Hand-over after the visit to a university stabilisation laboratory.

They need a three-axis parallel motion platform. It keeps a sight or navigation set level on a moving carrier and turns it toward a target. They want five a year.

**Motion**
- Azimuth 180 degrees, pitch ±15, roll ±20, in any combination.
- At least 25 degrees/s on every axis.
- Lost motion in tilt below 1 arcminute.
- If power fails, all three axes hold.

**Payload**
- 10 kg, centre of mass on the azimuth axis, 75 mm above its mounting face, shaken sideways at 1 g (100 N).
- Existing fixtures use M5 screws at eight points. In mm from the azimuth axis, x right and y back: (-51,-121), (-51,-61), (-51,-34), (-51,-14), (59,-34), (59,-14), (60,-61), (121,-61).
- A fixture rests only within 9 mm of each screw and leaves 10 mm of air elsewhere.

**Place**
- Mounting face no higher than 480 mm above the bench when level.
- Footprint within 700 x 550 mm, cabinet plugs not counted.
- Mass under 40 kg, so that two people can lift it.
- On the bench it stands free and must not tip under the 100 N. For shaker runs it bolts flat to a plate, which they will drill to suit.
- Indoors, 5 to 35 °C, clean air, trained staff.

**Connections**
- Their cabinet holds the controller, motor drivers, stop circuit, and 48 V and 24 V supplies.
- No two cabinet plugs may be interchangeable.

**Service**
- Any tilt joint must come apart on the standing machine with hand tools. They have a bench press for the loose pieces.

**Our side**
- We are a precision machine shop. At this number there will be no moulds, dies or casting patterns, and one fitter builds each machine.

---

**What the shaken payload asks**

I put the tilt axes 47 mm below the mounting face, so the payload's centre is 122 mm above them. A drive acting 100 mm from the centre must then give 122 + 120 × tan 20° = 166 N at full roll. The platform's own mass brings this to about 180 N. At 25 degrees/s the drive point moves at 0.436 × 100 = 44 mm/s, and full roll needs 100 × sin 20° = 34 mm each way.

**A post and two rods**

Six legs could do all three axes, but not 180 degrees of azimuth, and they need six drives. Three legs need a third drive and a guide against sideways motion. I use a fixed column with a Hooke joint on top and two push rods 90 degrees apart. The column carries the weight, and the rods only tilt.

The pitch rod's upper joint lies on the roll axis, so it moves in one plane and needs a single hinge below. The roll rod's upper joint leaves its plane when both axes tilt, so that rod stands on a Hooke joint. Each upper end has a Hooke joint and a swivel.

Azimuth goes underneath. On top, its 2.4 kg of motor, gearhead and brake would hang 188 mm off centre and load the rods with 4.4 N m all the time.

**Rods folded to stay below 480 mm**

A motor in line with its screw adds its 121 mm stack and saves 30 mm of gears. That puts the mounting face near 520 mm. Beside the screw, it leaves the face at 430 mm.

Motor and screw stand 65 mm apart, which leaves 3 mm between two 62 mm squares. A direct 2:1 pair at that distance needs a wheel 87 mm across, too wide for the case. An idler solves this: 24, 29 and 48 teeth, module 1.

A 0.32 N m frameless motor and a 4 mm lead give 0.32 × 2 × 2π / 0.004 × 0.8 = 800 N, and 100 mm/s at 3000 rpm. The ball screw can be driven backwards, so each motor has a 0.5 N m brake, worth 1570 N at the rod.

A bronze slider on two ground steel bars stops the rod from turning, and a bronze bush guides the 40 mm tube. The slider has 0.05 mm of play. At 5 °C the aluminium tower closes it by about 0.005 mm.

The limit switches trip at ±35.2 mm, buffers start at 38 and metal meets at 42.

**Joints without rattle that still come apart**

Plain pins would need clearance, and 1 arcminute at 100 mm is only 0.029 mm. Every hinge therefore has ball bearings closed by shim packs to a slight preload. Bearings are pressed on or in at the bench, and their pins screw into the crosses with a hex key.

The rod hinges use 8 x 16 x 5 bearings. Two share the 180 N, so each takes 90 N. The drivers' current limit keeps a jam at 1200 N, or 600 N each. The centre joint has 12 x 24 x 6 bearings. Crosses, yokes and pins are 42CrMo4.

**Turning the table**

The shaken payload puts 100 × 0.43 = 43 N m on the azimuth bearing. One crossed-roller ring, 100 x 140 x 16, takes this in 16 mm of height. Two spaced ball bearings would need a taller base.

When shaken, the tilted payload, 51 mm off axis, asks 5 N m of azimuth torque, and the off-centre rods about 6.5. A stepper with 0.4 N m running torque, a 20:1 gearhead and a 150:38 gear pair give 0.4 × 20 × 3.95 × 0.82 = 26 N m. At 25 degrees/s the motor turns at 330 rpm. A 4 N m brake sits on its back.

**Thirteen leads through half a turn**

A slip ring would need a ring for every core, resolver signals included, and half a turn doesn't call for one. The leads run in a conduit that lies on the baseplate and folds back on itself with a 50 mm bend. A printed trough keeps it off the teeth. The loop sets the baseplate's length of 609 mm, with the board and sockets outside it. The six cabinet sockets have 5, 6, 7, 8, 9 and 19 pins.

**What five a year means for the pieces**

The structure is milled or turned 6061-T6. In steel, the baseplate alone would weigh about 25 kg instead of 8.4 and break the mass limit. Milling asks for open pockets and rounded inside corners, so the column is open at the back. Gears are hobbed, sheet brackets laser-cut and bent, and the loop guides and the gears' cover printed in PA12.

The platform is 300 mm across because the farthest payload screw lies 136 mm out. It is trimmed at left and rear, where no screw needs it.

Motors, gearhead, brakes, resolvers, ball screws, bearings, switches, sockets and conduit are bought.

**Building and servicing**

The azimuth bearing goes on the baseplate first. The table, with column and clevises, is lowered in and clamped from below. The centre cross and platform follow, then each finished push rod slides in from outside and gets its pins. The azimuth drive, with the gears' cover under its bracket, the board and the sockets are next, and the feet with their arms come last. A rod leaves the same way once its leads are freed and its pins are out; for the pitch rod, the table is first turned clear of the azimuth drive, and the block that strikes the azimuth switches comes off.

**Check against the brief**

- Azimuth 180 degrees: met. The switches trip 0.9 degrees beyond each end.
- Pitch ±15 and roll ±20 together: met. The rods need under 35 mm and have 35.2.
- 25 degrees/s: met in tilt by calculation, with 100 mm/s against 44. In azimuth the stepper's torque at speed is to be tested.
- Tilt lost motion: to be tested. Gear backlash gives 0.2 / 24 × 4 / 2π = 0.005 mm of rod, or 0.2 arcminutes; the hinges depend on their shimming. At 5 or 35 °C the aluminium clevises and ears move about 0.012 mm against their steel crosses, which can use up a preload of 0 to 0.02 mm, so the shimming must be worked out for both ends.
- Holding without power: met. Each rod brake holds 1570 N against 180, and the table's 12 N m asks only 12 / 79 = 0.15 N m of the azimuth brake.
- Payload and screw pattern: met. The rods give 800 N against 180, and the eight M5 holes lie as listed. Two swivel caps stand 5.5 mm above the mounting face, inside the fixtures' 10 mm of air.
- Height: met, 430 mm of 480.
- Footprint: met, 665 x 540 mm over the feet, of 700 x 550.
- Mass: estimated at 34 kg, to be weighed.
- Tipping: met by calculation, and still to be tested with a 100 N pull at the worst tilt. The pull, the off-centre rods and a tilted payload ask 100 × 0.505 + 6.5 + 5 = 62 N m. With one foot at each edge of the baseplate, the nearest line between two feet would lie 169 mm from the azimuth axis, and 43 × 9.81 × 0.169 = 71 N m leaves too little to spare. Three feet therefore stand out on arms, screwed under the plate through its mounting holes, and the fourth stands in the plate's front right corner. Every line between them lies at least 250 mm out, and 44 × 9.81 × 0.25 = 108 N m is over one and a half times the load.
- Flat mounting: met. With the feet and their arms off, nothing stands below the plate, and all its mounting holes are free.
- Plugs and joint service: met. No two cabinet sockets have the same number of pins, and nothing in a tilt joint is pressed on the standing machine.

Weak spots I accept, unless marked open:

- Azimuth has no encoder on the table. Its open gear pair alone has 0.2 / 150 rad, nearly 5 arcminutes, of backlash, and the gearhead adds more.
- Open: the azimuth brake can put 4 × 20 = 80 N m on a gearhead rated at 40, and a power failure in motion closes it at speed. A brake of 2 N m or less must replace it; holding asks only 0.15.
- With its brake alone, a rod at full speed may just touch its buffers.
- Open: a jam brings the small hinge bearings close to their static rating, and some makes past it. A make rated above 600 N must be specified, or the drivers' current limit lowered.
- Guide bars and hinge pins are ground to suit their partners, and the close tongues and dowel pairs will need some hand fitting.

One hazard I don't accept: left open, the mesh of the azimuth gears can draw in a finger. Near standstill the stepper gives up to 0.55 N m, which puts 0.55 × 20 × 3.95 × 0.82 / 0.15 = 238 N at the teeth. A fixed cover therefore hangs from the drive's bracket. It lies over the mesh and fills the wedge on either side of it, 1.5 mm off the teeth. The block that strikes the azimuth switches stops 12 mm short of it, which can still crush a finger, and the other teeth still run open, so hands stay away while the drives have power. That doesn't settle it: before release, fixed guards must close off the block's path and the open teeth, or the laboratory must be asked for an interlocked fence.

design.py (build123d, millimetres) builds the pieces and their assembly, and ends with product, the parts list, where each made piece names the folder of its shop programs. Its other words: bodies: what moves as one, the first standing still; joins: how the copies of a body hold; joints: a tree, each at 0 in the pose drawn; loops: pins that close a linkage; couples: gears, screws, belts and cables; followers: pushed along until they touch; cables: drawn only; order: each copy with the way it comes from, and how far; show: about six seconds of the product at work; carries: the load of its use; yearly: how many are made in a year; spec: the ratings, loads, sizes and flows of such a product; drives: what moves each axis; tools: tool points with their payload; tolerances: datums, sizes and fits that matter, by piece. Part 1 of 4:

FILE: design.py
"""Three-axis parallel motion platform: a geared azimuth table, and on it a platform that two push rods tilt about a Hooke joint."""
from math import acos, cos, degrees, radians, sin, tan

from build123d import *

# ---------------------------------------------------------------- axes
JOINT_R, JOINT_H = 100, 265.5  # push rods from the column; lower hinges to upper ones
HINGE_Z = 117.5
PIVOT_Z = HINGE_Z + JOINT_H
AZIMUTH_WORK, AZIMUTH_TOUCH, AZIMUTH_TRIP = (-13, 167), 0.4, 0.9  # 180 degrees of work; so far beyond it a travel switch is touched, and pressed 1.4 in
AZIMUTH_RANGE = (AZIMUTH_WORK[0] - AZIMUTH_TRIP, AZIMUTH_WORK[1] + AZIMUTH_TRIP)
TILT_RANGE = 20.6  # from level to either switch; the work is 15 degrees of pitch and 20 of roll
ROD_STROKE, ROD_BUFFER, ROD_STOP = round(JOINT_R * sin(radians(TILT_RANGE)), 1), 38, 42  # to the tripped switch; to the buffers; to metal
PAYLOAD_UP = 122  # the payload's centre of mass above the pivot

# ---------------------------------------------------------------- standard parts and shop fits
# thread: pitch, clearance hole, counterbore, ISO 4762 head, key
METRIC = {2: (0.4, 2.4, 4.4, 3.8, 1.5), 2.5: (0.45, 2.9, 5, 4.5, 2), 3: (0.5, 3.4, 6, 5.5, 2.5), 4: (0.7, 4.5, 7.5, 7, 3),
          5: (0.8, 5.5, 9.5, 8.5, 4), 6: (1, 6.6, 11, 10, 5), 8: (1.25, 9, 15, 13, 6), 10: (1.5, 11, 18, 16, 8)}
B688, B608, B7000, B6901, B6805 = (8, 16, 5), (8, 22, 7), (10, 26, 8), (12, 24, 6), (25, 37, 7)  # bore, outside, width; a 708 has the 608's
RIM688_D, RIM688_T = 18, 1.1  # the flange of an F688
PLAY, WIDE_PLAY, LEAD = 0.04, 0.15, 0.5  # off a pilot's diameter, and off one over 100; lead-in chamfer
# No bearing is pressed on both rings: the tight one is pressed on the bench, and the other slides or is pushed on.
EYE_SEAT, MOTOR_SEAT = B688[1] - 0.01, B608[1] - 0.01  # N7: the hinges' eyes, and the motor's lower bearing
IDLER_JOURNAL, MOTOR_JOURNAL, PINION_JOURNAL, CENTRE_JOURNAL = B688[0] + 0.006, B608[0] + 0.006, B6805[0] + 0.01, B6901[0] + 0.005  # k5
IDLER_SEAT, MOTOR_TOP_SEAT, PINION_SEAT, CENTRE_SEAT = B688[1], B608[1], B6805[1], B6901[1]  # H7, for the outer rings on those journals
HINGE_JOURNAL = B688[0]  # each pin is ground to suit its bearing's bore: a push fit without play, 0 to 0.003 tight
HINGE_SHIM, CENTRE_SHIM = (B688[0], 10, 0.3), (17, B6901[1] - 0.1, 0.5)  # bore, outside, and the pack's nominal thickness; each is made up to suit, by 0.2 more or less
NIP, END_FLOAT = 0.5, 0.2  # a cap stands off its face by twice what a pair of rings may be short, so that it always clamps them; a shaft between two shoulders has room
RELIEF = {5: (3.7, 1.6), 8: (6, 2.5)}  # behind a turned thread: diameter and width, DIN 76 B
LOCKNUT = {8: (14, 6.5), 10: (16, 8)}  # bearing locknuts with a set screw, pitch 1: across flats, height
TONGUE_L, TONGUE_W, TONGUE_H = 24, 8, 2  # round-ended tongue that locates and clocks a bolted piece
DOWEL_D, DOWEL_L = 3, 10

# ---------------------------------------------------------------- base
BASE_W, BASE_T, BASE_Z, BASE_RIGHT = 444, 12, 70, 387  # the board and the sockets stand on its longer right side
WING_LEFT, WING_OUT = 70, 38  # its front edge steps out under the cable loop's bend
FOOT_D, FOOT_H, FOOT_AT = 40, 9, [(BASE_RIGHT - 12, -250), (250, 250), (-250, 250), (-250, -250)]  # the first stands in the baseplate, the others in arms
MOUNT_D, MOUNT_AT, SPARE_AT = 9, [(183, 212), (38, 212), (212, 177)], [(198, 193), (90, 212)]
FOOT_ARM_T, FOOT_ARM_HOLES = 12, MOUNT_AT[::2]  # an arm is screwed under the plate by two mounting holes; turned over, it fits the other hand
FOOT_ARM = [(164, 214), (210, 158), (266, 228), (266, 266), (228, 266)]
SLEW_ID, SLEW_OD, SLEW_W, SLEW_Z = 100, 140, 16, 65  # crossed-roller ring RB10016
SLEW_TOP = SLEW_Z + SLEW_W
SLEW_INNER_SHOULDER, SLEW_OUTER_SHOULDER = 110, 130
SEAT_D, SEAT_PILOT, SEAT_PCD, SEAT_FLOOR = 184, 150, 171, 5
OUTER_RING_D, OUTER_RING_T, OUTER_RING_PCD, OUTER_RING_SINK = 160, 8, 151, 4.5  # half the bearing's width and twelve screws, as its maker asks
INNER_RING_BORE, INNER_RING_LIP, INNER_RING_PILOT, INNER_RING_PCD, TABLE_BORE = 70, 6, 2, 86, 50  # it and its sunk screws stay 1 above the mounting face
LIMIT_Y, LIMIT_X, LIMIT_Z, LIMIT_REACH = -159, -46, 26, 14  # travel switch: its plunger's line, height and tip; its thread sets it, and its post is the stop behind it
PLUNGER_STROKE = 4.5
LIMIT_W, LIMIT_FOOT, LIMIT_POST, LIMIT_SHELF = 32, (-30, 7), (20, 16, 33), (20, 12)
LIMIT_SCREW_AT, LIMIT_DOWEL_AT, LIMIT_DOWEL_D = (0, -21), (8, 13), 4
REAR_FOOT, REAR_SCREW_AT, REAR_SINK, REAR_DOWEL_AT = 28, (-2, 20.5), 6.5, (6, 12)  # the second switch's bracket has its foot under the gear
OUTLET_AT, OUTLET_L = -18, 9  # a travel switch's lead leaves it sideways, and points down
FLAG_R, FLAG_ANGLE, FLAG_T, FLAG_W, FLAG_FOOT, FLAG_DROP = 105, 45, 1, 20, 16, 11
FLAG_HOLES, ZERO_HOLES = [(-10, -5), (-10, 5)], [(-9.5, 0), (9.5, 0)]
CARRIER, CARRIER_HOLES, CARRIER_SINK = (25, 22, 3.5), [(0, -7.5), (0, 7.5)], 5  # the zero switch is screwed from below, and slides out under the gear
BOARD_AT, BOARD_W, BOARD_L, BOARD_T, BOARD_LIFT = (BASE_RIGHT - 33, -5), 50, 150, 1.6, 8
BOARD_HOLES = [(x * (BOARD_W / 2 - 4), y * (BOARD_L / 2 - 4)) for y in (-1, 0, 1) for x in (-1, 1)]
GUARD_L, GUARD_T, GUARD_LIFT, GUARD_SKIRT = 156, 3, 30, 29.5  # clear hood over the board; its skirt stands so far from the board's middle
GUARD_Z = BASE_Z + BOARD_LIFT + BOARD_T + GUARD_LIFT
GUARD_FOOT, GUARD_LEG, GUARD_HOLES = GUARD_SKIRT + BOARD_W / 2, GUARD_Z + GUARD_T - BASE_Z - 1, [(-GUARD_SKIRT - x, y) for x, y in BOARD_HOLES]
PLUG_X = -15  # the machine's plugs stand along the board's inner edge, in rows: first place and pitch
PLUG_ROWS = {(-34.5, -10.5): ("roll brake", "pitch brake", "azimuth brake"), (-8, -8): ("zero", "travel 2", "travel 1"),
             (8, 8): ("pitch low", "pitch high", "roll low", "roll high", "pitch home", "roll home", "inertial unit")}
PLUGS = {name: (PLUG_X, first + k * pitch) for (first, pitch), row in PLUG_ROWS.items() for k, name in enumerate(row)}
TERMINALS, HEADER_AT = {"24 V in": (19, -59.5), "brake supply": (19, -21.5)}, (0, 66)  # along its outer edge, and at its rear end
PANEL_AT, PANEL_L, PANEL_H, PANEL_FOOT, PANEL_T = (BASE_RIGHT - 10, 162), 92, 66, 28, 3  # socket bracket
SOCKET_D, PANEL_HOLES = 16, [(-21, -40), (-21, 40)]
SOCKET_AT = [(y, z) for z in (24, 50) for y in (24, 0, -24)]  # power below: pitch motor, roll motor, supply; feedback above: pitch resolver, roll resolver, signals

# ---------------------------------------------------------------- the way of the azimuth loop
CONDUIT_D, BEND_R, INNER_RUN = 21.2, 50, 194  # corrugated conduit NW17; its bend, ten diameters of the motor cables; the radius of its run along the fence
OUTER_RUN = INNER_RUN + 2 * BEND_R
GLAND_D, GLAND_BORE, GLAND_THREAD, GLAND_L, GLAND_FLATS, GLAND_NUT = 20, 15, 9, 20, 27, (24, 5)  # its end fittings, M20 x 1.5
GLAND_R, GLAND_Z, DROP_Z, DROP_OFF = 200, 90, 136, 20  # the table's arm holds one fitting, and the harness above it on a pillar
ARM_ANGLE, ARM_R, ARM_W, ARM_FOOT, ARM_T, ARM_HOLES = -33, 127, 24, 19, 3, [(-14, -6), (-14, 5)]
ARM_BOOM = [(ARM_W / 2, 8), (ARM_W / 2, 20), (-46, 41), (-66, 41), (-88, 0), (-88, -26), (-58, -26), (-58, 16), (-ARM_W / 2, 8)]  # over the rear travel switch and the fence, and down into the trough
FENCE_R, KERB_R, GUIDE_H, GUIDE_T, GUIDE_FLOOR = 180, 218, 24, 3, 2  # the fence shuts off teeth, striker and switch; the kerb keeps the pushed run against it
GUIDE_START, GUIDE_ARC, KERB_START = -45, 92, 25
GUIDE_LUGS, GUIDE_LUG_R, GUIDE_LUG_W, GUIDE_LUG_T = (-40, 18, 40), 173, 12, 4
WALL_R, WALL_START, WALL_ARC, WALL_LUGS, WALL_LUG_R = 305, -54, 37.5, (-17, 0, 17), 315  # two outer guides, on which the bend rolls
ANCHOR_ANGLE, ANCHOR_W, ANCHOR_H, ANCHOR_FOOT, ANCHOR_T, ANCHOR_HOLES = 26, 38, 36, 23, 2, [(-16, -13), (-16, 13)]  # where the conduit ends on the baseplate
TAIL_CLIP_AT = (302, 190)  # holds the harness behind that end
CHANNEL_X, CHANNEL_Y, CHANNEL_W, CHANNEL_DEPTH = (128, BOARD_AT[0] - 7), 86, 24, 4  # the base's own leads pass under the loop

# ---------------------------------------------------------------- azimuth gears and drive
MODULE, GEAR_TEETH, PINION_TEETH = 2, 150, 38
GEAR_Z, GEAR_FACE, GEAR_WEB, GEAR_BORE, GEAR_PCD = 85, 15, 5, 230, 244
TABLE_D, TABLE_T = 284, 11
TABLE_Z = GEAR_Z + GEAR_WEB + TABLE_T
TICK_STEP, TICK_GROUP, TICK_W, TICK_DEPTH, TICK_OUT, TICK_IN, TICK_LONG = 2, 5, 1, 0.2, 137, 132, 127
DRIVE_ANGLE, DRIVE_R = 233, MODULE * (GEAR_TEETH + PINION_TEETH) / 2
FLANGE_D, FLANGE_T, FLANGE_PCD, FLANGE_BOSS, FLANGE_PILOT, FLANGE_H = 92, 6, 80, 48, 46, 11
PINION_Z, PINION_FACE, PINION_HUB, PINION_TOP, PINION_SET_Z = 84, 17, 28, 120, 112
BRACKET_Z, BRACKET_T, BRACKET_W = 129, 8, 64
BRACKET_R, BRACKET_ARC, BRACKET_SCREWS, BRACKET_SINK = 60, (115, 178), (128, 165), 30  # wall behind the small gear
BRACKET_IN, BRACKET_DOWELS, HEAD_FLOAT = FLANGE_D / 2 + 0.5, (120, 173), 0.1  # two dowels place it; the gearhead finds the small gear's axis before its screws are tightened
MESH_GAP, MESH_LID, MESH_POST, MESH_GRIP, MESH_SCREWS = 1.5, 3, 12, 7, [(12, 26), (26, 12)]  # fixed cover over the gears' mesh; two posts hang it from the bracket
MESH_Z, MESH_PLAN = TABLE_Z + MESH_GAP, [(133, -26), (145, -34), (171, -34), (171, 34), (145, 34), (133, 26)]  # its lid, seen from the azimuth axis toward the small gear
HEAD_W, HEAD_D, HEAD_FLANGE, HEAD_PILOT, HEAD_PCD = 62, 58, 7, 40, 70  # planetary gearhead
HEAD_SHAFT, HEAD_SHAFT_L, HEAD_KEY, HEAD_RATIO = 14, 33, 5, 20
STEPPER_Z, STEPPER_W, STEPPER_L, STEPPER_FLANGE, STEPPER_STACK = 199, 57, 41, 5, (10, 29)
STEPPER_HOLES, STEPPER_PILOT, STEPPER_BOSS, STEPPER_REAR_HOLES = 47.14, 38.1, 22, 31  # NEMA 23
ADAPTER_D, ADAPTER_T, BRAKE_PCD = 84, 7, 72
BRAKE_Z = STEPPER_Z + STEPPER_L + ADAPTER_T
BRAKE_D, BRAKE_H, BRAKE_BORE, BRAKE_SEAT, BRAKE_FLAT, LEVER_Z, LEVER_END, LEVER_ANGLE = 80, 45, 30, 43.5, 37, 26, 106, -14
RIM_X, RIM_Y, RIM_H = (-14, 38), (-141, -124), 34  # rim block, which strikes the travel switches
STRIKER_X, STRIKER_Y, STRIKER_Z, STRIKER_NOSE = (6, 36), -165, (-7, 8), -156
RIM_SCREWS, RIM_HOLE, STRIKER_SCREWS = [(-7, -135.5), (24, -135.5)], (7, 19), [(13.5, 5), (18.5, 5)]

# ---------------------------------------------------------------- column, centre joint and moving platform
COLUMN_W, COLUMN_TOP, COLUMN_WALL, COLUMN_DECK, COLUMN_FLOOR, COLUMN_BORE, COLUMN_CORNER = 80, 330, 8, 7, 20, 52, 8
COLUMN_SCREW, COLUMN_POCKET_R, COLUMN_CLIP = 56, 10, (25, 270)
EAR_W, EAR_IN, EAR_ROOT = 40, 27, 10
CENTRE_HALF, CENTRE_ARM, CENTRE_T, CENTRE_COLLAR = 25, 24, 22, 15
CENTRE_PILOT, CENTRE_THREAD, CENTRE_NOSE, CENTRE_KEY = 9, 8, 11, 6  # a centre pin is screwed into the cross up to its collar
CAP_D, CAP_T, CAP_PCD = 38, 4, 31
LUG_W, LUG_FLANGE, LUG_SCREW = 76, 9, 29
PLATE_D, PLATE_T, PLATE_UP, PLATE_LEFT, PLATE_BACK = 300, 23, 22, -65, 45
PLATE_Z = PIVOT_Z + PLATE_UP
PLATE_STEP_Y, PLATE_STEP, PLATE_POCKET = -133, 8, (96, 46, 15)
PAD_H = 2  # pads and posts are faced in one plane
PADS = [(-61, -41, -130, -51), (PLATE_LEFT, 69, -44, -4), (50, 131, -71, -51), (56, 110, PLATE_STEP_Y, -113)]  # left, right, front, back
POSTS = [(PLATE_LEFT, -45, 25, PLATE_BACK), (124, 155, 24, PLATE_BACK)]
PAD_HOLES = [(-51, -121), (-51, -61), (-51, -34), (-51, -14), (59, -34), (59, -14), (60, -61), (121, -61)]
SWIVEL_Z, SWIVEL_RECESS, SWIVEL_RECESS_D = 6, 4, 44
SWIVEL_CAP_D, SWIVEL_CAP_T, SWIVEL_CAP_PCD = 40, 7, 31
IMU_AT, IMU_W, IMU_L, IMU_H, IMU_HOLES = (-35, -99), 14, 28, 24, [(0, -19), (0, 19)]

# ---------------------------------------------------------------- small Hooke joints
JAW_IN, JAW_W, JAW_PLAY, KEEPER_R = 13, 22, 0.1, 11  # a cross slides in between its bearings with JAW_PLAY a side
EYE_T = B688[2] - RIM688_T
JAW_OUT, FORK_FLAT = JAW_IN + EYE_T, JAW_IN + B688[2]
SPIDER_HALF, SPIDER_T, SPIDER_BOSS, BOSS_H = JAW_IN - JAW_PLAY, 14, 10.5, 0.9
PIN_PILOT, PIN_THREAD, PIN_NOSE, PIN_HEAD_D, PIN_HEAD_H, PIN_KEY = 4, 5, 6, 10.3, 1.5, 4  # a hinge pin is screwed down on its own shoulder, and its head keeps the inner ring by a shim pack
FORK_D, FORK_T, FORK_BORE, FORK_SCREWS = 39.8, 11, 13, [(x * 14, y * 7) for x in (-1, 1) for y in (-1, 1)]
YOKE_THROAT, YOKE_T, YOKE_SHOULDER, SHANK_END = 19, 6, 11.5, 48.7
CLEVIS_L, CLEVIS_W, CLEVIS_T, CLEVIS_H, CLEVIS_IN = 80, 44, 4, 29, 30.5
TRUNNION_HALF = CLEVIS_IN - JAW_PLAY
CLEVIS_SCREWS = [(x * 22, y * 16.5) for x in (-1, 1) for y in (-1, 1)]
FOOT_YOKE_L, FOOT_YOKE_T, FOOT_SCREWS = 44, 10, [(x * 18, y * 7) for x in (-1, 1) for y in (-1, 1)]

# ---------------------------------------------------------------- push rod; x runs from its screw to its motor
ROD_W, ROD_CORNER, TOWER_CORNER = 62, 4, 2
COVER_Z, CASE_Z, TOWER_Z, MOTOR_Z, TOWER_TOP, LID_T = 139, 147, 203, 228, 319, 2
ROD_MODULE, SCREW_TEETH, IDLER_TEETH, MOTOR_TEETH, ROD_GEAR_Z, ROD_FACE = 1, 48, 29, 24, 160, 10
IDLER_X = ROD_MODULE * (SCREW_TEETH + IDLER_TEETH) / 2
MOTOR_X = IDLER_X + ROD_MODULE * (IDLER_TEETH + MOTOR_TEETH) / 2
ROOF_Z, GEAR_ROOM, IDLER_ROOM = 177, 53, 36
THRUST_Z, RETAINER_D, RETAINER_BORE, RETAINER_T, RETAINER_PCD = 180, 44, 21.5, 5, 35
RETAINER_Z = THRUST_Z + 2 * B7000[2]
COVER_SCREWS = [(x, s * y) for x, y in ((-26.5, 17), (45, 25), (88, 23)) for s in (-1, 1)]
COVER_DOWELS, TOWER_DOWELS = [(33, 25), (75, -25)], [(-13.5, 27), (13.5, 27)]
TOWER_SCREWS, TOWER_SINK = [(x * 20, y * 26) for y in (-1, 1) for x in (-1, 1)], 34
TOWER_SIDE, TOWER_BACK, TOWER_DECK, TOWER_ROOM_R, TOWER_LEDGE = 4.5, 8, 12, 5.5, 1
BACK_HOLES = [(x * 6, z) for x in (-1, 1) for z in (82, 95)] + [(0, 88.5)]  # spare threads in the tower's back
SIDE_SCREWS = [(x * 28.75, z) for x in (-1, 1) for z in (7, 98)]
LID_SCREWS = [(x * 27, y) for y in (-27, -18.5, 27) for x in (-1, 1)]
HOME_Y, HOME_HOLES = 24, [(-6.5, 0), (6.5, 0)]  # at mid stroke the sensor sees the groove between tube and fork
BAR_W, BAR_T, BAR_L, BAR_SCREWS, BAR_FOOT_SCREW = 20, 4, 98.5, [(-6, 95), (6, 95)], [(0, 8)]
BAR_PLAY, BAR_LEAD = 0.05, 1.5  # the bars lie against the tower's walls and ledges, and are ground to suit, so that the slider runs on the screw's axis with this play each way
BAR_FACE_PLACE = 0.015  # plus or minus, on each milled face that a bar's back or running face meets
SLIDER_Z, SLIDER_T, SLIDER_L, SLIDER_W = 251, 8, 50.4, 44
SHOE_L, SHOE_IN, SHOE_W = 28, 17.5, 27  # two shoes hang from the slider along the bars; with the bush they guide the rod over 58 at least, so that it leans 1 in 1450 at most
WELL_X, WELL_W, WELL_CORNER, WELL_Z = (SHOE_IN - 1, 28), SHOE_W + 3, 5.5, SLIDER_Z - SHOE_L - ROD_STOP - 0.5  # they dip into the gear case, past flats on nut and retainer
NUT_FLATS, RETAINER_FLATS = 32, 2 * SHOE_IN - 1
FIN_X, FIN_T, FIN_REACH, FIN_GROOVE = -7, 2, 27.5, (100, 6, 5)  # the slider's fin, which breaks the switches' beams, runs in a groove of the switch plate
BUFFER_D, BUFFER_STEM, BUFFER_AT = 7, 3, (19.5, 18)  # four above the slider and four below; they take the drive's 1.5 J in 2.2 of their 4 of travel
BUFFER_H = SLIDER_Z - TOWER_Z - ROD_BUFFER
BUFFER_HOLE = BUFFER_STEM - 0.2  # grips the stem
BUSH_D, BUSH_SHOULDER, BUSH_Z, WIPER_T = 43, 44.6, SLIDER_Z + SLIDER_T + ROD_STOP, 2.5
FELT_BORE, FELT_T = 39.6, 3  # the oiled felt wiper, which the groove between tube and fork passes unharmed
TUBE_D, TUBE_TOP, TUBE_PLAY = 40, 351, 0.09  # 0.03 of the play is left when the tube is plated and the bush pressed in; it is honed to that
SCREW_D, SCREW_LEAD, SCREW_Z = 12, 4, (151, 322)  # ball screw 1204, drawn without its groove
NUT_D, NUT_L, NUT_FLANGE, NUT_FLANGE_T, NUT_PCD, NUT_SINK = 22, 35, 42, 8, 32, 4.5
SWITCH_Z = [SLIDER_Z - ROD_STROKE, SLIDER_Z + SLIDER_T + ROD_STROKE]  # the beams; the fin stays in them up to the metal stop
SLOT_X, SLOT_H, SWITCH_POSTS = (-16, 4), 10, [(8, -7.5), (8, 7.5)]
MOTOR_FLANGE, MOTOR_H, MOTOR_PILOT, MOTOR_PCD = 6, 37, 54, 70
MOTOR_BEARING_Z = (179, 256)
STATOR_D, STATOR_Z, STATOR_L, ROTOR_D, ROTOR_BORE = 50, 232, 22, 28, 16  # frameless motor
RESOLVER_D, RESOLVER_Z, RESOLVER_L, RESOLVER_BORE = 37, 192, 16, 10  # size 15
SHAFT_Z, SHAFT_END_D = (152.5, 308), 6
PORT_D, PORTS = 12, [(-11, 215), (11, 215)]  # flanged GX12 sockets of motor and resolver in the gear case's inner side
PORT_L, PORT_PLUG_AT, PORT_PLUG_L, PORT_FLANGE, PORT_HOLES = 6, 15.5, 16, (26, 16, 2), [(-10, 0), (10, 0)]
SHIELD_Z, SHIELD_BORE, SHIELD_D, SHIELD_T, SHIELD_FLAT = RESOLVER_Z + RESOLVER_L, 22, 26, 2, 21  # the lead guard round the motor's shaft
SHIELD_SCREWS, RESOLVER_LEAD_AT = [(-23, 0), (23, 0)], (5.5, -15.5)
ROD_BRAKE_D, ROD_BRAKE_H, ROD_BRAKE_PLATES, ROD_BRAKE_PCD, ROD_BRAKE_SEAT = 47, 35, 16, 39, 32
SCREW_KEY, MOTOR_KEY, KEY_L, KEY_Z = 3, 2, 10, 163  # DIN 6885

# ---------------------------------------------------------------- cable ties round the table's bundle: centre, slope of the bundle, size inside
TIE_W, TIE_T = 3, 1
TIES = [((71, -56, 300), 10, (15, 15)), ((84, -56, 303), 0, (15, 15)), ((124, -54, 256), -55, (24, 15)), ((137, -56, 243), -68, (37, 19))]
BUNDLE_D, SLEEVE_L = 14, 34
CLIP_W, CLIP_T, CLIP_REACH = 12, 0.8, 14  # the P-clips that hold the harness on column, arm and baseplate
LEAD_D, LEAD_CLIP_REACH, LEAD_CLIP_AT = 7, 9.5, (-189.5, -78)  # those for the azimuth drive's leads, on its bracket and on the baseplate
COIL_AT, COIL_SLOPE, COIL_TIE = (-96, -110, 160), -35, (14, 7)  # the tie round the spare length of the stepper's leads
SADDLES_AT = [(-176, -8, 70), (100, 96, -12), (94, 74, -12), (-58, -120, 70), (110, -63, 60)]  # hold the flat runs down: place and heading

UP, DOWN, RIGHT, LEFT, BACK, FRONT = (0, 0, 1), (0, 0, -1), (1, 0, 0), (-1, 0, 0), (0, 1, 0), (0, -1, 0)
ON, UNDER = (Align.CENTER, Align.CENTER, Align.MIN), (Align.CENTER, Align.CENTER, Align.MAX)
CUT, ORIGIN = Mode.SUBTRACT, [(0, 0)]


# ================================================================ patterns and features
def polar(r, angle):
    return r * cos(radians(angle)), r * sin(radians(angle))


def ring(pcd, count, start=0):
    return [polar(pcd / 2, start + 360 * k / count) for k in range(count)]


def corners(x, y):
    return [(sx * x, sy * y) for sx in (-1, 1) for sy in (-1, 1)]


def carried(place, points):
    """Points of a placed piece, in plan."""
    return [tuple((place * Pos(*p)).position)[:2] for p in points]


def at(normal, level, points=ORIGIN):
    """Places on the face that looks along normal; points give the other two coordinates, and z points out of the face."""
    k = [abs(n) for n in normal].index(1)
    return [Plane((*p[:k], level, *p[k:]), x_dir=BACK if k == 0 else RIGHT, z_dir=normal).location for p in points]


def both(half, first=RIGHT):
    """Two places that look away from each other, half from the centre."""
    other = tuple(-n for n in first)
    return at(first, half * sum(first)) + at(other, half * sum(other))


def block(x, y, z, corner=0, mode=Mode.ADD):
    """A block between two values on each axis, its upright edges rounded."""
    with BuildSketch(Plane.XY.offset(z[0])) as plan:
        with Locations((sum(x) / 2, sum(y) / 2)):
            Rectangle(x[1] - x[0], y[1] - y[0])
        if corner:
            fillet(plan.vertices(), corner)
    extrude(plan.sketch, z[1] - z[0], mode=mode)


def span(width):
    return -width / 2, width / 2


def turned(*steps, mode=Mode.ADD):
    """Revolves a half section about z. Each corner is (diameter, z) or (diameter, z, chamfer)."""
    plain, points = [Vector(s[0] / 2, s[1]) for s in steps], []
    for k, (p, step) in enumerate(zip(plain, steps)):
        ends = (plain[k - 1], plain[(k + 1) % len(plain)])
        points += [p + (q - p).normalized() * step[2] for q in ends] if len(step) > 2 else [p]
    with BuildSketch(Plane.XZ) as half:
        Polygon(*points, align=None)
    revolve(half.sketch, Axis.Z, mode=mode)


def bore(places, d, depth, lead=0):
    with Locations(*places):
        Cylinder(d / 2, depth, align=UNDER, mode=CUT)
        if lead:
            Cone(d / 2, d / 2 + lead, lead, align=UNDER, mode=CUT)


def tapped(places, m, depth, through=False):
    """A thread at its major diameter; a blind one is drilled three pitches deeper."""
    bore(places, m, depth)
    if not through:
        bore(places, round(m - METRIC[m][0], 2), depth + 3 * METRIC[m][0])


def clearance(places, m, depth, sink=0):
    bore(places, METRIC[m][1], depth)
    if sink:
        bore(places, METRIC[m][2], sink)


def countersunk(places, m, depth):
    """For ISO 10642, whose head is 2.24 m across."""
    bore(places, METRIC[m][1], depth, lead=1.12 * m - METRIC[m][1] / 2)


def tongue(place):
    with BuildSketch(place) as plan:
        SlotOverall(TONGUE_L - PLAY, TONGUE_W - PLAY)
    extrude(plan.sketch, TONGUE_H - 0.2)


def groove(places):
    with BuildSketch(*places) as plan:
        SlotOverall(TONGUE_L, TONGUE_W)
    extrude(plan.sketch, -TONGUE_H, mode=CUT)


def keyway_top(shaft, key):
    """From the axis to the floor of a hub's keyway, DIN 6885."""
    return shaft / 2 + {2: 1, 3: 1.4, 5: 2.3}[key]


def keyway(shaft, key, z):
    block((0, keyway_top(shaft, key)), span(key), z, mode=CUT)


def keyseat_floor(shaft, key):
    return shaft / 2 - 0.6 * key


def keyseat(shaft, key, z, length):
    with BuildSketch(Plane.YZ.offset(keyseat_floor(shaft, key))) as seat:
        with Locations((0, z + length / 2)):
            SlotOverall(length, key, rotation=90)
    extrude(seat.sketch, key, mode=CUT)


def tip_d(module, count):
    return module * (count + 2)


def backlash(module):
    return 0.05 * module


def teeth(module, count, z):
    """Cuts 20 degree involute gaps into a blank; the middle of a tooth lies on +x."""
    pitch = module * count / 2
    base, root, tip = pitch * cos(radians(20)), pitch - 1.25 * module, pitch + 1.2 * module
    involute = lambda r: degrees(tan(acos(min(base / r, 1))) - acos(min(base / r, 1)))
    half_gap = lambda r: 90 / count + degrees(backlash(module) / 2 / pitch) - involute(pitch) + involute(r)
    flank = [max(base, root + 0.4 * module), pitch, tip]
    with BuildSketch(Plane.XY.offset(z[0]), mode=Mode.PRIVATE) as gap:
        with BuildLine():
            low, high = ([polar(r, side * half_gap(r)) for r in flank] for side in (-1, 1))
            floor = [polar(root, side * (half_gap(flank[0]) - degrees(0.2 * module / root))) for side in (-1, 1)]
            ThreePointArc(low)
            ThreePointArc(high)
            Line(low[2], high[2])
            Polyline(low[0], *floor, high[0])
        make_face()
    cutter = extrude(gap.sketch, z[1] - z[0], dir=UP, mode=Mode.PRIVATE)
    add([Rot(0, 0, (k + 0.5) * 360 / count) * cutter for k in range(count)], mode=CUT)


def jaw(plane, width, height, thick):
    """An ear round the plane's origin, height long toward its foot."""
    with BuildSketch(plane) as side:
        Circle(width / 2)
        with Locations((0, height / 2)):
            Rectangle(width, abs(height))
    extrude(side.sketch, thick)


# ================================================================ where things stand
LEGS = [Rot(0, 0, a) * Pos(0, -JOINT_R, 0) for a in (0, 90)]  # pitch, roll
TOWERS = [LEGS[0], LEGS[1] * Rot(0, 0, 180)]  # the roll rod's switches face the column
MOTORS = [leg * Pos(MOTOR_X, 0, 0) for leg in LEGS]
DRIVE = Pos(*polar(DRIVE_R, DRIVE_ANGLE), 0)
LIMITS = [Pos(LIMIT_X, LIMIT_Y, 0), Rot(0, 0, AZIMUTH_WORK[1] + AZIMUTH_TOUCH) * Pos(STRIKER_X[1] + LIMIT_REACH, LIMIT_Y, 0)]
FLAG = Rot(0, 0, FLAG_ANGLE) * Pos(FLAG_R, 0, 0)
ZERO = Rot(0, 0, sum(AZIMUTH_WORK) / 2) * FLAG
BOARD, PANEL, IMU = Pos(*BOARD_AT, 0), Pos(*PANEL_AT, 0), Pos(*IMU_AT, 0)
ARM, ANCHOR = Rot(0, 0, ARM_ANGLE + 90) * Pos(0, -ARM_R, 0), Rot(0, 0, ANCHOR_ANGLE - 90) * Pos(0, OUTER_RUN, 0)
ARM_CLIP, ARM_GLAND, ANCHOR_GLAND = (ARM_R + CLIP_REACH - GLAND_R, DROP_Z - TABLE_Z), (ARM_R - GLAND_R, GLAND_Z - TABLE_Z), (0, GLAND_Z - BASE_Z)
GUIDES, WALLS = ([Rot(0, 0, start + (k + 0.5) * arc) for k in (0, 1)] for start, arc in ((GUIDE_START, GUIDE_ARC), (WALL_START, WALL_ARC)))
GUIDE_SCREWS, OUTER_GUIDE_SCREWS = [polar(GUIDE_LUG_R, a) for a in GUIDE_LUGS], [polar(WALL_LUG_R, a) for a in WALL_LUGS]
WALL_CLIP_AT = polar((BRACKET_IN + BRACKET_R) / 2, sum(BRACKET_SCREWS) / 2)
MOUNT_HOLES, SPARE_HOLES = ([(x + BASE_RIGHT - BASE_W / 2, y - WING_OUT) if x > BASE_W / 4 and y < 0 else (x, y) for xy in places for x, y in corners(*xy)]
                            for places in (MOUNT_AT, SPARE_AT))  # those in front on the right stand at the wing's corner, clear of the loop
SWIVELS = [carried(leg, ORIGIN)[0] for leg in LEGS]
LUG_Y = (EAR_IN + COLUMN_W / 2) / 2
SEAT_SCREWS, OUTER_SCREWS, INNER_SCREWS = ring(SEAT_PCD, 8, 22.5), ring(OUTER_RING_PCD, 12), ring(INNER_RING_PCD, 12)
GEAR_SCREWS, COLUMN_SCREWS = ring(GEAR_PCD, 8, 22.5), corners(COLUMN_SCREW / 2, COLUMN_SCREW / 2)
FLANGE_SCREWS, HEAD_SCREWS = ring(FLANGE_PCD, 8, 35), ring(HEAD_PCD, 4, 45)
WALL_SCREWS, WALL_DOWELS = ([polar((BRACKET_IN + BRACKET_R) / 2, a) for a in angles] for angles in (BRACKET_SCREWS, BRACKET_DOWELS))
STEPPER_SCREWS, ADAPTER_SCREWS = corners(STEPPER_HOLES / 2, STEPPER_HOLES / 2), corners(STEPPER_REAR_HOLES / 2, STEPPER_REAR_HOLES / 2)
BRAKE_SCREWS, CAP_SCREWS, SWIVEL_SCREWS = ring(BRAKE_PCD, 3, 50), ring(CAP_PCD, 4, 45), ring(SWIVEL_CAP_PCD, 4)
LUG_SCREWS = corners(LUG_SCREW, LUG_Y)
KEEPERS = at(BACK, FORK_FLAT, [(0, -KEEPER_R)]) + at(FRONT, -FORK_FLAT, [(0, -KEEPER_R)])
RETAINER_SCREWS, NUT_SCREWS = ring(RETAINER_PCD, 4, 45), ring(NUT_PCD, 4, 45)
MOTOR_SCREWS, ROD_BRAKE_SCREWS = ring(MOTOR_PCD, 4, 45), ring(ROD_BRAKE_PCD, 3, 90)
CASE_X = (-ROD_W / 2, MOTOR_X + ROD_W / 2)
TOWER_H, ROOM_X, ROOM_Y = TOWER_TOP - TOWER_Z, ROD_W / 2 - TOWER_SIDE, ROD_W / 2 - TOWER_BACK
SHOE_FLOOR = ROOM_X - BAR_T  # from the screw's axis to the floor of each guide slot


# ================================================================ base and azimuth table
def make_baseplate():
    with BuildPart() as plate:
        with BuildSketch() as plan:
            half, wing = BASE_W / 2, -BASE_W / 2 - WING_OUT
            Polygon((-half, -half), (WING_LEFT, -half), (WING_LEFT, wing), (BASE_RIGHT, wing), (BASE_RIGHT, half), (-half, half), align=None)
            inside, *outside = plan.vertices().sort_by_distance((WING_LEFT, -half, 0))
            fillet(outside, 4)
            fillet(plan.vertices().sort_by_distance(inside)[0], 12)
        extrude(plan.sketch, -BASE_T)
        bore(at(UP, 0), SEAT_PILOT, BASE_T, LEAD)
        bore(at(UP, 0, carried(DRIVE, ORIGIN)), FLANGE_PILOT, 5, LEAD)
        block(CHANNEL_X, (CHANNEL_Y - CHANNEL_W / 2, CHANNEL_Y + CHANNEL_W / 2), (-CHANNEL_DEPTH, 0), corner=8, mode=CUT)
        bore(at(UP, 0, MOUNT_HOLES), MOUNT_D, BASE_T, 1)
        tapped(at(UP, 0, SPARE_HOLES), 5, BASE_T, through=True)
        tapped(at(UP, 0, FOOT_AT[:1]), 10, BASE_T, through=True)
        tapped(at(UP, 0, SEAT_SCREWS + carried(DRIVE, WALL_SCREWS)), 5, BASE_T, through=True)
        tapped(at(UP, 0, carried(DRIVE, FLANGE_SCREWS) + carried(PANEL, PANEL_HOLES) + carried(ANCHOR, ANCHOR_HOLES) + [TAIL_CLIP_AT, LEAD_CLIP_AT]), 4, BASE_T, through=True)
        tapped(at(UP, 0, [p for guide, wall in zip(GUIDES, WALLS) for p in carried(guide, GUIDE_SCREWS) + carried(wall, OUTER_GUIDE_SCREWS)]), 4, BASE_T, through=True)
        tapped(at(UP, 0, carried(BOARD, BOARD_HOLES)), 3, 7)
        clearance(at(DOWN, -BASE_T, carried(ZERO, CARRIER_HOLES)), 3, BASE_T, sink=CARRIER_SINK)
        tapped(at(UP, 0, carried(LIMITS[0], [LIMIT_SCREW_AT]) + carried(LIMITS[1], [REAR_SCREW_AT])), 6, BASE_T, through=True)
        bore(at(UP, 0, carried(LIMITS[0], [LIMIT_DOWEL_AT]) + carried(LIMITS[1], [REAR_DOWEL_AT]) + carried(DRIVE, WALL_DOWELS)), LIMIT_DOWEL_D, 6)
    return plate.part


def make_foot_arm():
    with BuildPart() as arm:
        with BuildSketch() as plan:
            Polygon(*FOOT_ARM, align=None)
            fillet(plan.vertices(), 8)
        extrude(plan.sketch, FOOT_ARM_T / 2, both=True)
        tapped(at(UP, FOOT_ARM_T / 2, FOOT_ARM_HOLES), 8, FOOT_ARM_T, through=True)
        tapped(at(UP, FOOT_ARM_T / 2, FOOT_AT[1:2]), 10, FOOT_ARM_T, through=True)
    return arm.part


def make_bearing_seat():
    top, floor = SLEW_TOP - BASE_Z - NIP, SLEW_Z - BASE_Z
    with BuildPart() as seat:
        turned((SLEW_OUTER_SHOULDER, floor - SEAT_FLOOR, LEAD), (SEAT_PILOT - WIDE_PLAY, floor - SEAT_FLOOR, 1), (SEAT_PILOT - WIDE_PLAY, 0), (SEAT_D, 0, LEAD),
               (SEAT_D, top, LEAD), (SLEW_OD, top, 1), (SLEW_OD, floor), (SLEW_OUTER_SHOULDER, floor))
        clearance(at(UP, top, SEAT_SCREWS), 5, top, sink=top - 6)
        tapped(at(UP, top, OUTER_SCREWS), 4, 7)
    return seat.part


def make_outer_clamp_ring():
    with BuildPart() as clamp:
        turned((SLEW_OUTER_SHOULDER, 0, LEAD), (OUTER_RING_D, 0, LEAD), (OUTER_RING_D, OUTER_RING_T, LEAD), (SLEW_OUTER_SHOULDER, OUTER_RING_T, LEAD))
        clearance(at(UP, OUTER_RING_T, OUTER_SCREWS), 4, OUTER_RING_T, sink=OUTER_RING_SINK)
    return clamp.part


def make_inner_clamp_ring():
    with BuildPart() as clamp:
        turned((INNER_RING_BORE, -INNER_RING_LIP, LEAD), (SLEW_INNER_SHOULDER, -INNER_RING_LIP, LEAD), (SLEW_INNER_SHOULDER, 0, LEAD),
               (SLEW_ID - WIDE_PLAY, 0), (SLEW_ID - WIDE_PLAY, INNER_RING_PILOT, LEAD), (INNER_RING_BORE, INNER_RING_PILOT, LEAD))
        countersunk(at(DOWN, -INNER_RING_LIP, INNER_SCREWS), 5, INNER_RING_LIP + INNER_RING_PILOT)
    return clamp.part


def make_static_platform():
    shoulder, end = SLEW_TOP - TABLE_Z, SLEW_Z + INNER_RING_PILOT + NIP - TABLE_Z
    with BuildPart() as table:
        turned((TABLE_BORE, 0, 1), (TABLE_D - WIDE_PLAY, 0, LEAD), (TABLE_D - WIDE_PLAY, -TABLE_T, 1), (SLEW_INNER_SHOULDER, -TABLE_T),
               (SLEW_INNER_SHOULDER, shoulder), (SLEW_ID, shoulder), (SLEW_ID, end, 1), (TABLE_BORE, end, LEAD))
        clearance(at(DOWN, end, COLUMN_SCREWS), 6, -end, sink=-end - 18)
        tapped(at(DOWN, end, INNER_SCREWS), 5, 13)
        tapped(at(DOWN, -TABLE_T, GEAR_SCREWS), 4, 7)
        tapped(at(DOWN, -TABLE_T, carried(FLAG, FLAG_HOLES)), 3, 7)
        tapped(at(UP, 0, [p for leg in LEGS for p in carried(leg, CLEVIS_SCREWS)] + RIM_SCREWS + carried(ARM, ARM_HOLES)), 4, TABLE_T, through=True)
        groove([*LEGS, Pos(0, -LUG_Y, 0)])
        with BuildSketch() as ticks:  # degree scale
            for start, count, inner in [(k * TICK_STEP, 360 // (TICK_STEP * TICK_GROUP), TICK_IN if k else TICK_LONG) for k in range(TICK_GROUP)]:
                with PolarLocations((TICK_OUT + inner) / 2, count, start):
                    SlotCenterToCenter(TICK_OUT - inner, TICK_W)
        extrude(ticks.sketch, -TICK_DEPTH, mode=CUT)
    return table.part


def make_large_gear():
    tip = tip_d(MODULE, GEAR_TEETH)
    with BuildPart() as gear:
        turned((GEAR_BORE, 0, LEAD), (tip, 0), (tip, GEAR_FACE), (TABLE_D, GEAR_FACE, LEAD), (TABLE_D, GEAR_WEB), (GEAR_BORE, GEAR_WEB, LEAD))
        clearance(at(DOWN, 0, GEAR_SCREWS), 4, GEAR_WEB)
        teeth(MODULE, GEAR_TEETH, (0, GEAR_FACE))
    return gear.part


def make_small_gear():
    tip, shoulder, top = tip_d(MODULE, PINION_TEETH), BASE_Z + FLANGE_H - PINION_Z, PINION_TOP - PINION_Z
    end = shoulder - B6805[2]
    with BuildPart() as gear:
        turned((HEAD_SHAFT, end, LEAD), (PINION_JOURNAL, end, LEAD), (PINION_JOURNAL, shoulder), (PINION_HUB, shoulder), (PINION_HUB, 0), (tip, 0),
               (tip, PINION_FACE), (PINION_HUB, PINION_FACE), (PINION_HUB, top, LEAD), (HEAD_SHAFT, top, LEAD))
        keyway(HEAD_SHAFT, HEAD_KEY, (end, top))
        tapped(at(LEFT, -PINION_HUB / 2, [(0, PINION_SET_Z - PINION_Z)]), 5, PINION_HUB / 2 - 4, through=True)
        teeth(MODULE, PINION_TEETH, (0, PINION_FACE))
    return gear.part


def make_pinion_flange():
    floor = FLANGE_H - B6805[2]
    with BuildPart() as flange:
        turned((33.5, -4, LEAD), (FLANGE_PILOT - PLAY, -4, LEAD), (FLANGE_PILOT - PLAY, 0), (FLANGE_D - PLAY, 0, LEAD), (FLANGE_D - PLAY, FLANGE_T, LEAD),
               (FLANGE_BOSS, FLANGE_T), (FLANGE_BOSS, FLANGE_H, LEAD), (PINION_SEAT, FLANGE_H, LEAD), (PINION_SEAT, floor), (33.5, floor))
        clearance(at(UP, FLANGE_T, FLANGE_SCREWS), 4, FLANGE_T)
    return flange.part


def make_drive_bracket():
    height = BRACKET_Z - BASE_Z
    with BuildPart() as bracket:
        with BuildSketch() as sector:
            with BuildLine():
                arc = CenterArc((0, 0), BRACKET_R, BRACKET_ARC[0], BRACKET_ARC[1] - BRACKET_ARC[0])
                Polyline(arc @ 1, (0, 0), arc @ 0)
            make_face()
        extrude(sector.sketch, -height)
        bore(at(DOWN, -height), 2 * BRACKET_IN, height - BRACKET_T)
        block(span(BRACKET_W), span(BRACKET_W), (-BRACKET_T, 0), corner=2)
        bore(at(UP, 0), HEAD_PILOT + HEAD_FLOAT, BRACKET_T, LEAD)
        tapped(at(UP, 0, HEAD_SCREWS), 5, BRACKET_T, through=True)
        clearance(at(UP, 0, WALL_SCREWS), 5, height, sink=BRACKET_SINK)
        tapped(at(UP, 0, [WALL_CLIP_AT]), 4, 8)  # for the leads' clip
        tapped(at(DOWN, -BRACKET_T, MESH_SCREWS), 4, BRACKET_T, through=True)  # for the gears' cover
        bore(at(DOWN, -height, WALL_DOWELS), LIMIT_DOWEL_D, 10, 0.3)
    return bracket.part


def make_gear_cover():  # the table's axis is its origin, and its lid lies on z = 0; below, it fills the wedges beside the mesh
    top, hem, posts = BRACKET_Z - BRACKET_T - MESH_Z, PINION_Z - MESH_GAP - MESH_Z, carried(DRIVE, MESH_SCREWS)
    with BuildPart() as cover:
        with BuildSketch(Plane.XY.offset(hem)) as plan:
            Polygon(*carried(Rot(0, 0, DRIVE_ANGLE), MESH_PLAN), align=None)
            fillet(plan.vertices(), 3)
        extrude(plan.sketch, MESH_LID - hem)
        bore(at(UP, 0), tip_d(MODULE, GEAR_TEETH) + 2 * MESH_GAP, -hem)
        bore(at(UP, 0, carried(DRIVE, ORIGIN)), tip_d(MODULE, PINION_TEETH) + 2 * MESH_GAP, -hem)
        with Locations(*at(UP, MESH_LID, posts)):
            Cylinder(MESH_POST / 2, top - MESH_LID, align=ON)
        clearance(at(DOWN, 0, posts), 4, top, sink=top - MESH_GRIP)
    return cover.part


def make_brake_adapter():
    with BuildPart() as disc:
        turned((STEPPER_BOSS, 0, LEAD), (ADAPTER_D, 0, LEAD), (ADAPTER_D, ADAPTER_T, LEAD), (STEPPER_BOSS, ADAPTER_T, LEAD))
        clearance(at(UP, ADAPTER_T, ADAPTER_SCREWS), 3, ADAPTER_T, sink=3.5)
        tapped(at(UP, ADAPTER_T, BRAKE_SCREWS), 4, ADAPTER_T, through=True)
    return disc.part


def make_switch_bracket():
    post_w, post_t, post_h = LIMIT_POST
    with BuildPart() as bracket:
        block(span(LIMIT_W), (LIMIT_FOOT[0], -post_t / 2), (0, LIMIT_FOOT[1]))
        block(span(LIMIT_W), (-post_t / 2, LIMIT_SHELF[0]), (0, LIMIT_SHELF[1]))
        block(span(post_w), span(post_t), (0, post_h))
        clearance(at(UP, LIMIT_FOOT[1], [LIMIT_SCREW_AT]), 6, LIMIT_FOOT[1])
        bore(at(UP, LIMIT_SHELF[1], [LIMIT_DOWEL_AT]), LIMIT_DOWEL_D, LIMIT_SHELF[1])
        tapped(at(RIGHT, post_w / 2, [(0, LIMIT_Z)]), 8, post_w, through=True)
    return bracket.part

def make_rear_switch_bracket():
    post_w, post_t, post_h = LIMIT_POST
    with BuildPart() as bracket:
        block(span(post_w), (-post_t / 2, REAR_FOOT), (0, LIMIT_SHELF[1]))
        block(span(post_w), span(post_t), (0, post_h))
        clearance(at(UP, LIMIT_SHELF[1], [REAR_SCREW_AT]), 6, LIMIT_SHELF[1], sink=REAR_SINK)
        bore(at(UP, LIMIT_SHELF[1], [REAR_DOWEL_AT]), LIMIT_DOWEL_D, LIMIT_SHELF[1])
        tapped(at(RIGHT, post_w / 2, [(0, LIMIT_Z)]), 8, post_w, through=True)
    return bracket.part


def make_rim_block():
    with BuildPart() as rim:
        block(RIM_X, RIM_Y, (0, RIM_H), corner=2)
        block(STRIKER_X, (STRIKER_Y, RIM_Y[0]), (0, STRIKER_Z[1]))
        block(STRIKER_X, (STRIKER_Y, STRIKER_NOSE), STRIKER_Z)
        clearance(at(UP, RIM_H, RIM_SCREWS), 4, RIM_H, sink=RIM_H - 12)
        tapped(at(FRONT, RIM_Y[0], [RIM_HOLE]), 6, RIM_Y[1] - RIM_Y[0], through=True)
        tapped(at(FRONT, STRIKER_Y, STRIKER_SCREWS), 2, 7)
    return rim.part


def angle_section(foot, leg, t):
    """A bent angle in the xz plane: the foot lies on z = 0 toward -x, the leg stands on x = 0. Its inside radius is t."""
    with BuildSketch(Plane.XZ, mode=Mode.PRIVATE) as section:
        Polygon((-foot, 0), (t / 2, 0), (t / 2, leg), (-t / 2, leg), (-t / 2, t), (-foot, t), align=None)
        for corner, radius in (((t / 2, 0), 2 * t), ((-t / 2, t), t)):
            fillet(section.vertices().sort_by_distance((*corner, 0))[0], radius)
    return section.sketch


def make_zero_flag():
    with BuildPart() as flag:
        extrude(angle_section(FLAG_FOOT, FLAG_DROP, FLAG_T), FLAG_W / 2, both=True)
        clearance(at(UP, FLAG_T, FLAG_HOLES), 3, FLAG_T)
    return flag.part


def make_switch_carrier():
    with BuildPart() as carrier:
        block(span(CARRIER[0]), span(CARRIER[1]), (0, CARRIER[2]), corner=3)
        tapped(at(UP, CARRIER[2], ZERO_HOLES + CARRIER_HOLES), 3, CARRIER[2], through=True)
    return carrier.part


def make_board_guard():  # it lies on its back here
    with BuildPart() as guard:
        extrude(angle_section(GUARD_FOOT, GUARD_LEG, GUARD_T), GUARD_L / 2, both=True)
        clearance(at(UP, GUARD_T, GUARD_HOLES), 3, GUARD_T)
    return guard.part


def make_harness_arm():
    with BuildPart() as arm:
        extrude(angle_section(ARM_FOOT, ARM_BOOM[0][1], ARM_T), ARM_W / 2, both=True)
        with BuildSketch(Plane.YZ):
            Polygon(*ARM_BOOM, align=None)
        extrude(amount=ARM_T / 2, both=True)
        clearance(at(UP, ARM_T, ARM_HOLES) + at(RIGHT, ARM_T / 2, [ARM_CLIP]), 4, ARM_T)
        bore(at(RIGHT, ARM_T / 2, [ARM_GLAND]), GLAND_D + 0.5, ARM_T)
    return arm.part


def make_conduit_anchor():
    with BuildPart() as anchor:
        extrude(angle_section(ANCHOR_FOOT, ANCHOR_H, ANCHOR_T), ANCHOR_W / 2, both=True)
        clearance(at(UP, ANCHOR_T, ANCHOR_HOLES), 4, ANCHOR_T)
        bore(at(RIGHT, ANCHOR_T / 2, [ANCHOR_GLAND]), GLAND_D + 0.5, ANCHOR_T)
    return anchor.part


def guide_wall(r, start, end):
    """An upright wall round the origin, between two angles, with round ends."""
    nose = degrees(GUIDE_T / 2 / r) + 0.1
    with BuildSketch() as wall:
        with BuildLine(mode=Mode.PRIVATE):
            middle = CenterArc((0, 0), r + GUIDE_T / 2, start + nose, end - start - 2 * nose)
        SlotArc(middle, GUIDE_T)
    extrude(wall.sketch, GUIDE_H, dir=UP)


def guide_lugs(root, r, angles):
    """Lugs from a wall at one radius to their screws at another."""
    with BuildSketch() as lugs:
        for angle in angles:
            with PolarLocations(root, 1, angle):
                Rectangle(abs(r - root) + GUIDE_LUG_W / 2, GUIDE_LUG_W, align=(Align.MIN if r > root else Align.MAX, Align.CENTER))
    extrude(lugs.sketch, GUIDE_LUG_T)
    clearance(at(UP, GUIDE_LUG_T, [polar(r, angle) for angle in angles]), 4, GUIDE_LUG_T)


def loop_guide(kerb_start):
    """A length of the trough in which the conduit slides round the gear; the table's axis is its origin."""
    end = GUIDE_ARC / 2 - 0.1
    with BuildPart() as guide:
        with BuildSketch(Plane.XZ.rotated((0, 0, -end))) as floor:
            with Locations((FENCE_R + 1, 0)):
                Rectangle(KERB_R + GUIDE_T - FENCE_R - 2, GUIDE_FLOOR, align=(Align.MIN, Align.MIN))
        revolve(floor.sketch, Axis.Z, 2 * end)
        guide_wall(FENCE_R, -end, end)
        guide_wall(KERB_R, kerb_start, end)
        fillet(guide.edges().group_by(Axis.Z)[-1], 1.2)
        guide_lugs(FENCE_R + 1, GUIDE_LUG_R, GUIDE_LUGS)
    return guide.part


def make_outer_loop_guide():
    with BuildPart() as guide:
        guide_wall(WALL_R, *span(WALL_ARC))
        fillet(guide.edges().group_by(Axis.Z)[-1], 1.2)
        guide_lugs(WALL_R + 1, WALL_LUG_R, WALL_LUGS)
    return guide.part


def make_front_loop_guide():  # it has no kerb where the loop turns back
    return loop_guide(KERB_START - GUIDE_START - GUIDE_ARC / 2)


def make_rear_loop_guide():
    return loop_guide(0.1 - GUIDE_ARC / 2)


def make_socket_bracket():
    with BuildPart() as bracket:
        extrude(angle_section(PANEL_FOOT, PANEL_H, PANEL_T), PANEL_L / 2, both=True)
        clearance(at(UP, PANEL_T, PANEL_HOLES), 4, PANEL_T)
        bore(at(RIGHT, PANEL_T / 2, SOCKET_AT), SOCKET_D + 0.4, PANEL_T)
    return bracket.part


def make_interface_board():
    with BuildPart() as board:
        block(span(BOARD_W), span(BOARD_L), (0, BOARD_T))
        bore(at(UP, BOARD_T, BOARD_HOLES), 3.2, BOARD_T)
        bore(at(UP, BOARD_T, [(HEADER_AT[0] + side * 8.4, HEADER_AT[1] + 4.3) for side in (-1, 1)]), 3, BOARD_T)  # for the pegs of the Micro-Fit header
    return board.part


# ================================================================ column, centre joint and moving platform
def make_column():
    half, top, pin = COLUMN_W / 2, COLUMN_TOP - TABLE_Z, PIVOT_Z - TABLE_Z
    with BuildPart() as column:
        with BuildSketch(Plane.YZ) as side:
            with Locations((0, top / 2)):
                Rectangle(COLUMN_W, top)
            with Locations((0, (top + pin) / 2)):
                Rectangle(EAR_W, pin - top)
            fillet([v for v in side.vertices() if abs(v.Y - top) < 0.1 and abs(v.X) < half - 1], EAR_ROOT)
            with Locations((0, pin)):
                Circle(EAR_W / 2)
        extrude(side.sketch, half, both=True)
        block(span(COLUMN_W), span(COLUMN_W), (0, pin + EAR_W), corner=COLUMN_CORNER, mode=Mode.INTERSECT)
        block(span(2 * EAR_IN), span(COLUMN_W), (top, pin + EAR_W), mode=CUT)
        with BuildSketch(Plane.XZ.offset(-half)) as room:  # open to the back
            with Locations((0, (COLUMN_FLOOR + top - COLUMN_DECK) / 2)):
                RectangleRounded(COLUMN_W - 2 * COLUMN_WALL - 4, top - COLUMN_DECK - COLUMN_FLOOR, COLUMN_POCKET_R)
        extrude(room.sketch, COLUMN_W - COLUMN_WALL, mode=CUT)
        bore(at(UP, top), COLUMN_BORE, COLUMN_DECK + COLUMN_POCKET_R)
        for normal, x in ((RIGHT, half), (LEFT, -half)):
            bore(at(normal, x, [(0, pin)]), CENTRE_SEAT, half - EAR_IN, LEAD)
            tapped(at(normal, x, [(y, pin + z) for y, z in CAP_SCREWS]), 3, 8)
        tapped(at(FRONT, -half, [(COLUMN_CLIP[0], COLUMN_CLIP[1] - TABLE_Z)]), 4, COLUMN_WALL, through=True)  # for the harness
        tapped(at(DOWN, 0, COLUMN_SCREWS), 6, 14)
        tongue(at(DOWN, 0, [(0, -LUG_Y)])[0])
    return column.part


def pin_nose(m, shoulder, length):
    """Corners of a pin's threaded end, up to the shoulder above its relief."""
    root, width = RELIEF[m]
    return (0, shoulder - length), (m, shoulder - length, 0.12 * m), (m, shoulder - width), (root, shoulder - width), (root, shoulder)


def pin_socket(key, top):
    """A broached hexagon, with room for its chips below."""
    key_socket(key, top, 0.8 * key)
    bore(at(UP, top), key - 0.1, key + 0.5)


def make_centre_pin():  # its origin is the cross's face; its bearing is pressed on against the collar, on the bench
    collar, pilot = EAR_IN - CENTRE_HALF, B6901[0] - 0.01
    with BuildPart() as pin:
        turned(*pin_nose(CENTRE_THREAD, -CENTRE_PILOT, CENTRE_NOSE), (pilot, -CENTRE_PILOT, LEAD), (pilot, 0), (CENTRE_COLLAR, 0), (CENTRE_COLLAR, collar),
               (CENTRE_JOURNAL, collar), (CENTRE_JOURNAL, collar + B6901[2], LEAD), (0, collar + B6901[2]))
        pin_socket(CENTRE_KEY, collar + B6901[2])
    return pin.part


def make_centre_cross():
    with BuildPart() as cross:
        with BuildSketch() as plan:
            Rectangle(2 * CENTRE_HALF, CENTRE_ARM)
            Rectangle(CENTRE_ARM, 2 * CENTRE_HALF)
            fillet(plan.vertices().sort_by_distance((0, 0, 0))[:4], 8)
        extrude(plan.sketch, CENTRE_T / 2, both=True)
        bore(both(CENTRE_HALF) + both(CENTRE_HALF, BACK), B6901[0], CENTRE_PILOT + 0.5, LEAD)
        tapped(at(RIGHT, CENTRE_HALF) + at(BACK, CENTRE_HALF), CENTRE_THREAD, 2 * CENTRE_HALF, through=True)
    return cross.part


def make_trunnion_cap():
    spigot = COLUMN_W / 2 - EAR_IN - B6901[2] - CENTRE_SHIM[2]
    with BuildPart() as cap:
        turned((0, -1), (20.4, -1), (20.4, -spigot), (CENTRE_SEAT - PLAY, -spigot, 0.3), (CENTRE_SEAT - PLAY, 0), (CAP_D, 0), (CAP_D, CAP_T, LEAD), (0, CAP_T))
        clearance(at(UP, CAP_T, CAP_SCREWS), 3, CAP_T)
    return cap.part


def make_platform_lug():
    thick = COLUMN_W / 2 - EAR_IN
    with BuildPart() as lug:
        with BuildSketch(Plane.XZ) as side:
            with Locations((0, PLATE_UP / 2)):
                Rectangle(EAR_W, PLATE_UP)
            with Locations((0, PLATE_UP - LUG_FLANGE / 2)):
                Rectangle(LUG_W, LUG_FLANGE)
            fillet([v for v in side.vertices() if 1 < v.Y < PLATE_UP - 1 and abs(v.X) < LUG_W / 2 - 1], 4.5)
            Circle(EAR_W / 2)
        extrude(side.sketch, thick / 2, both=True)
        bore(at(FRONT, -thick / 2), CENTRE_SEAT, thick, LEAD)
        tapped(at(FRONT, -thick / 2, CAP_SCREWS), 3, 8)
        clearance(at(UP, PLATE_UP, [(-LUG_SCREW, 0), (LUG_SCREW, 0)]), 5, LUG_FLANGE)
        tongue(Pos(0, 0, PLATE_UP))
    return lug.part


def make_moving_platform():
    rim = PLATE_D / 2
    with BuildPart() as plate:
        block((PLATE_LEFT, rim), (-rim, PLATE_BACK), (0, PLATE_T))
        for pad in PADS + POSTS:
            block(pad[:2], pad[2:], (PLATE_T, PLATE_T + PAD_H))
        Cylinder(rim, 2 * PLATE_T, align=ON, mode=Mode.INTERSECT)
        block(span(PLATE_D), (-rim, PLATE_STEP_Y), (PLATE_T - PLATE_STEP, 2 * PLATE_T), mode=CUT)
        block(span(PLATE_POCKET[0]), span(PLATE_POCKET[1]), (0, PLATE_POCKET[2]), corner=8, mode=CUT)  # room for the column's ears
        bore(at(UP, PLATE_T, SWIVELS), B608[1], PLATE_T - SWIVEL_Z, LEAD)
        bore(at(DOWN, 0, SWIVELS), 18, SWIVEL_Z)
        bore(at(DOWN, 0, SWIVELS), SWIVEL_RECESS_D, SWIVEL_RECESS)
        tapped(at(UP, PLATE_T, [p for leg in LEGS for p in carried(leg, SWIVEL_SCREWS)]), 3, 8)
        tapped(at(UP, PLATE_T + PAD_H, PAD_HOLES), 5, 10)
        tapped(at(DOWN, 0, LUG_SCREWS), 5, 12)
        tapped(at(DOWN, 0, carried(IMU, IMU_HOLES)), 3, 8)
        groove(at(DOWN, 0, [(0, -LUG_Y), (0, LUG_Y)]))
    return plate.part
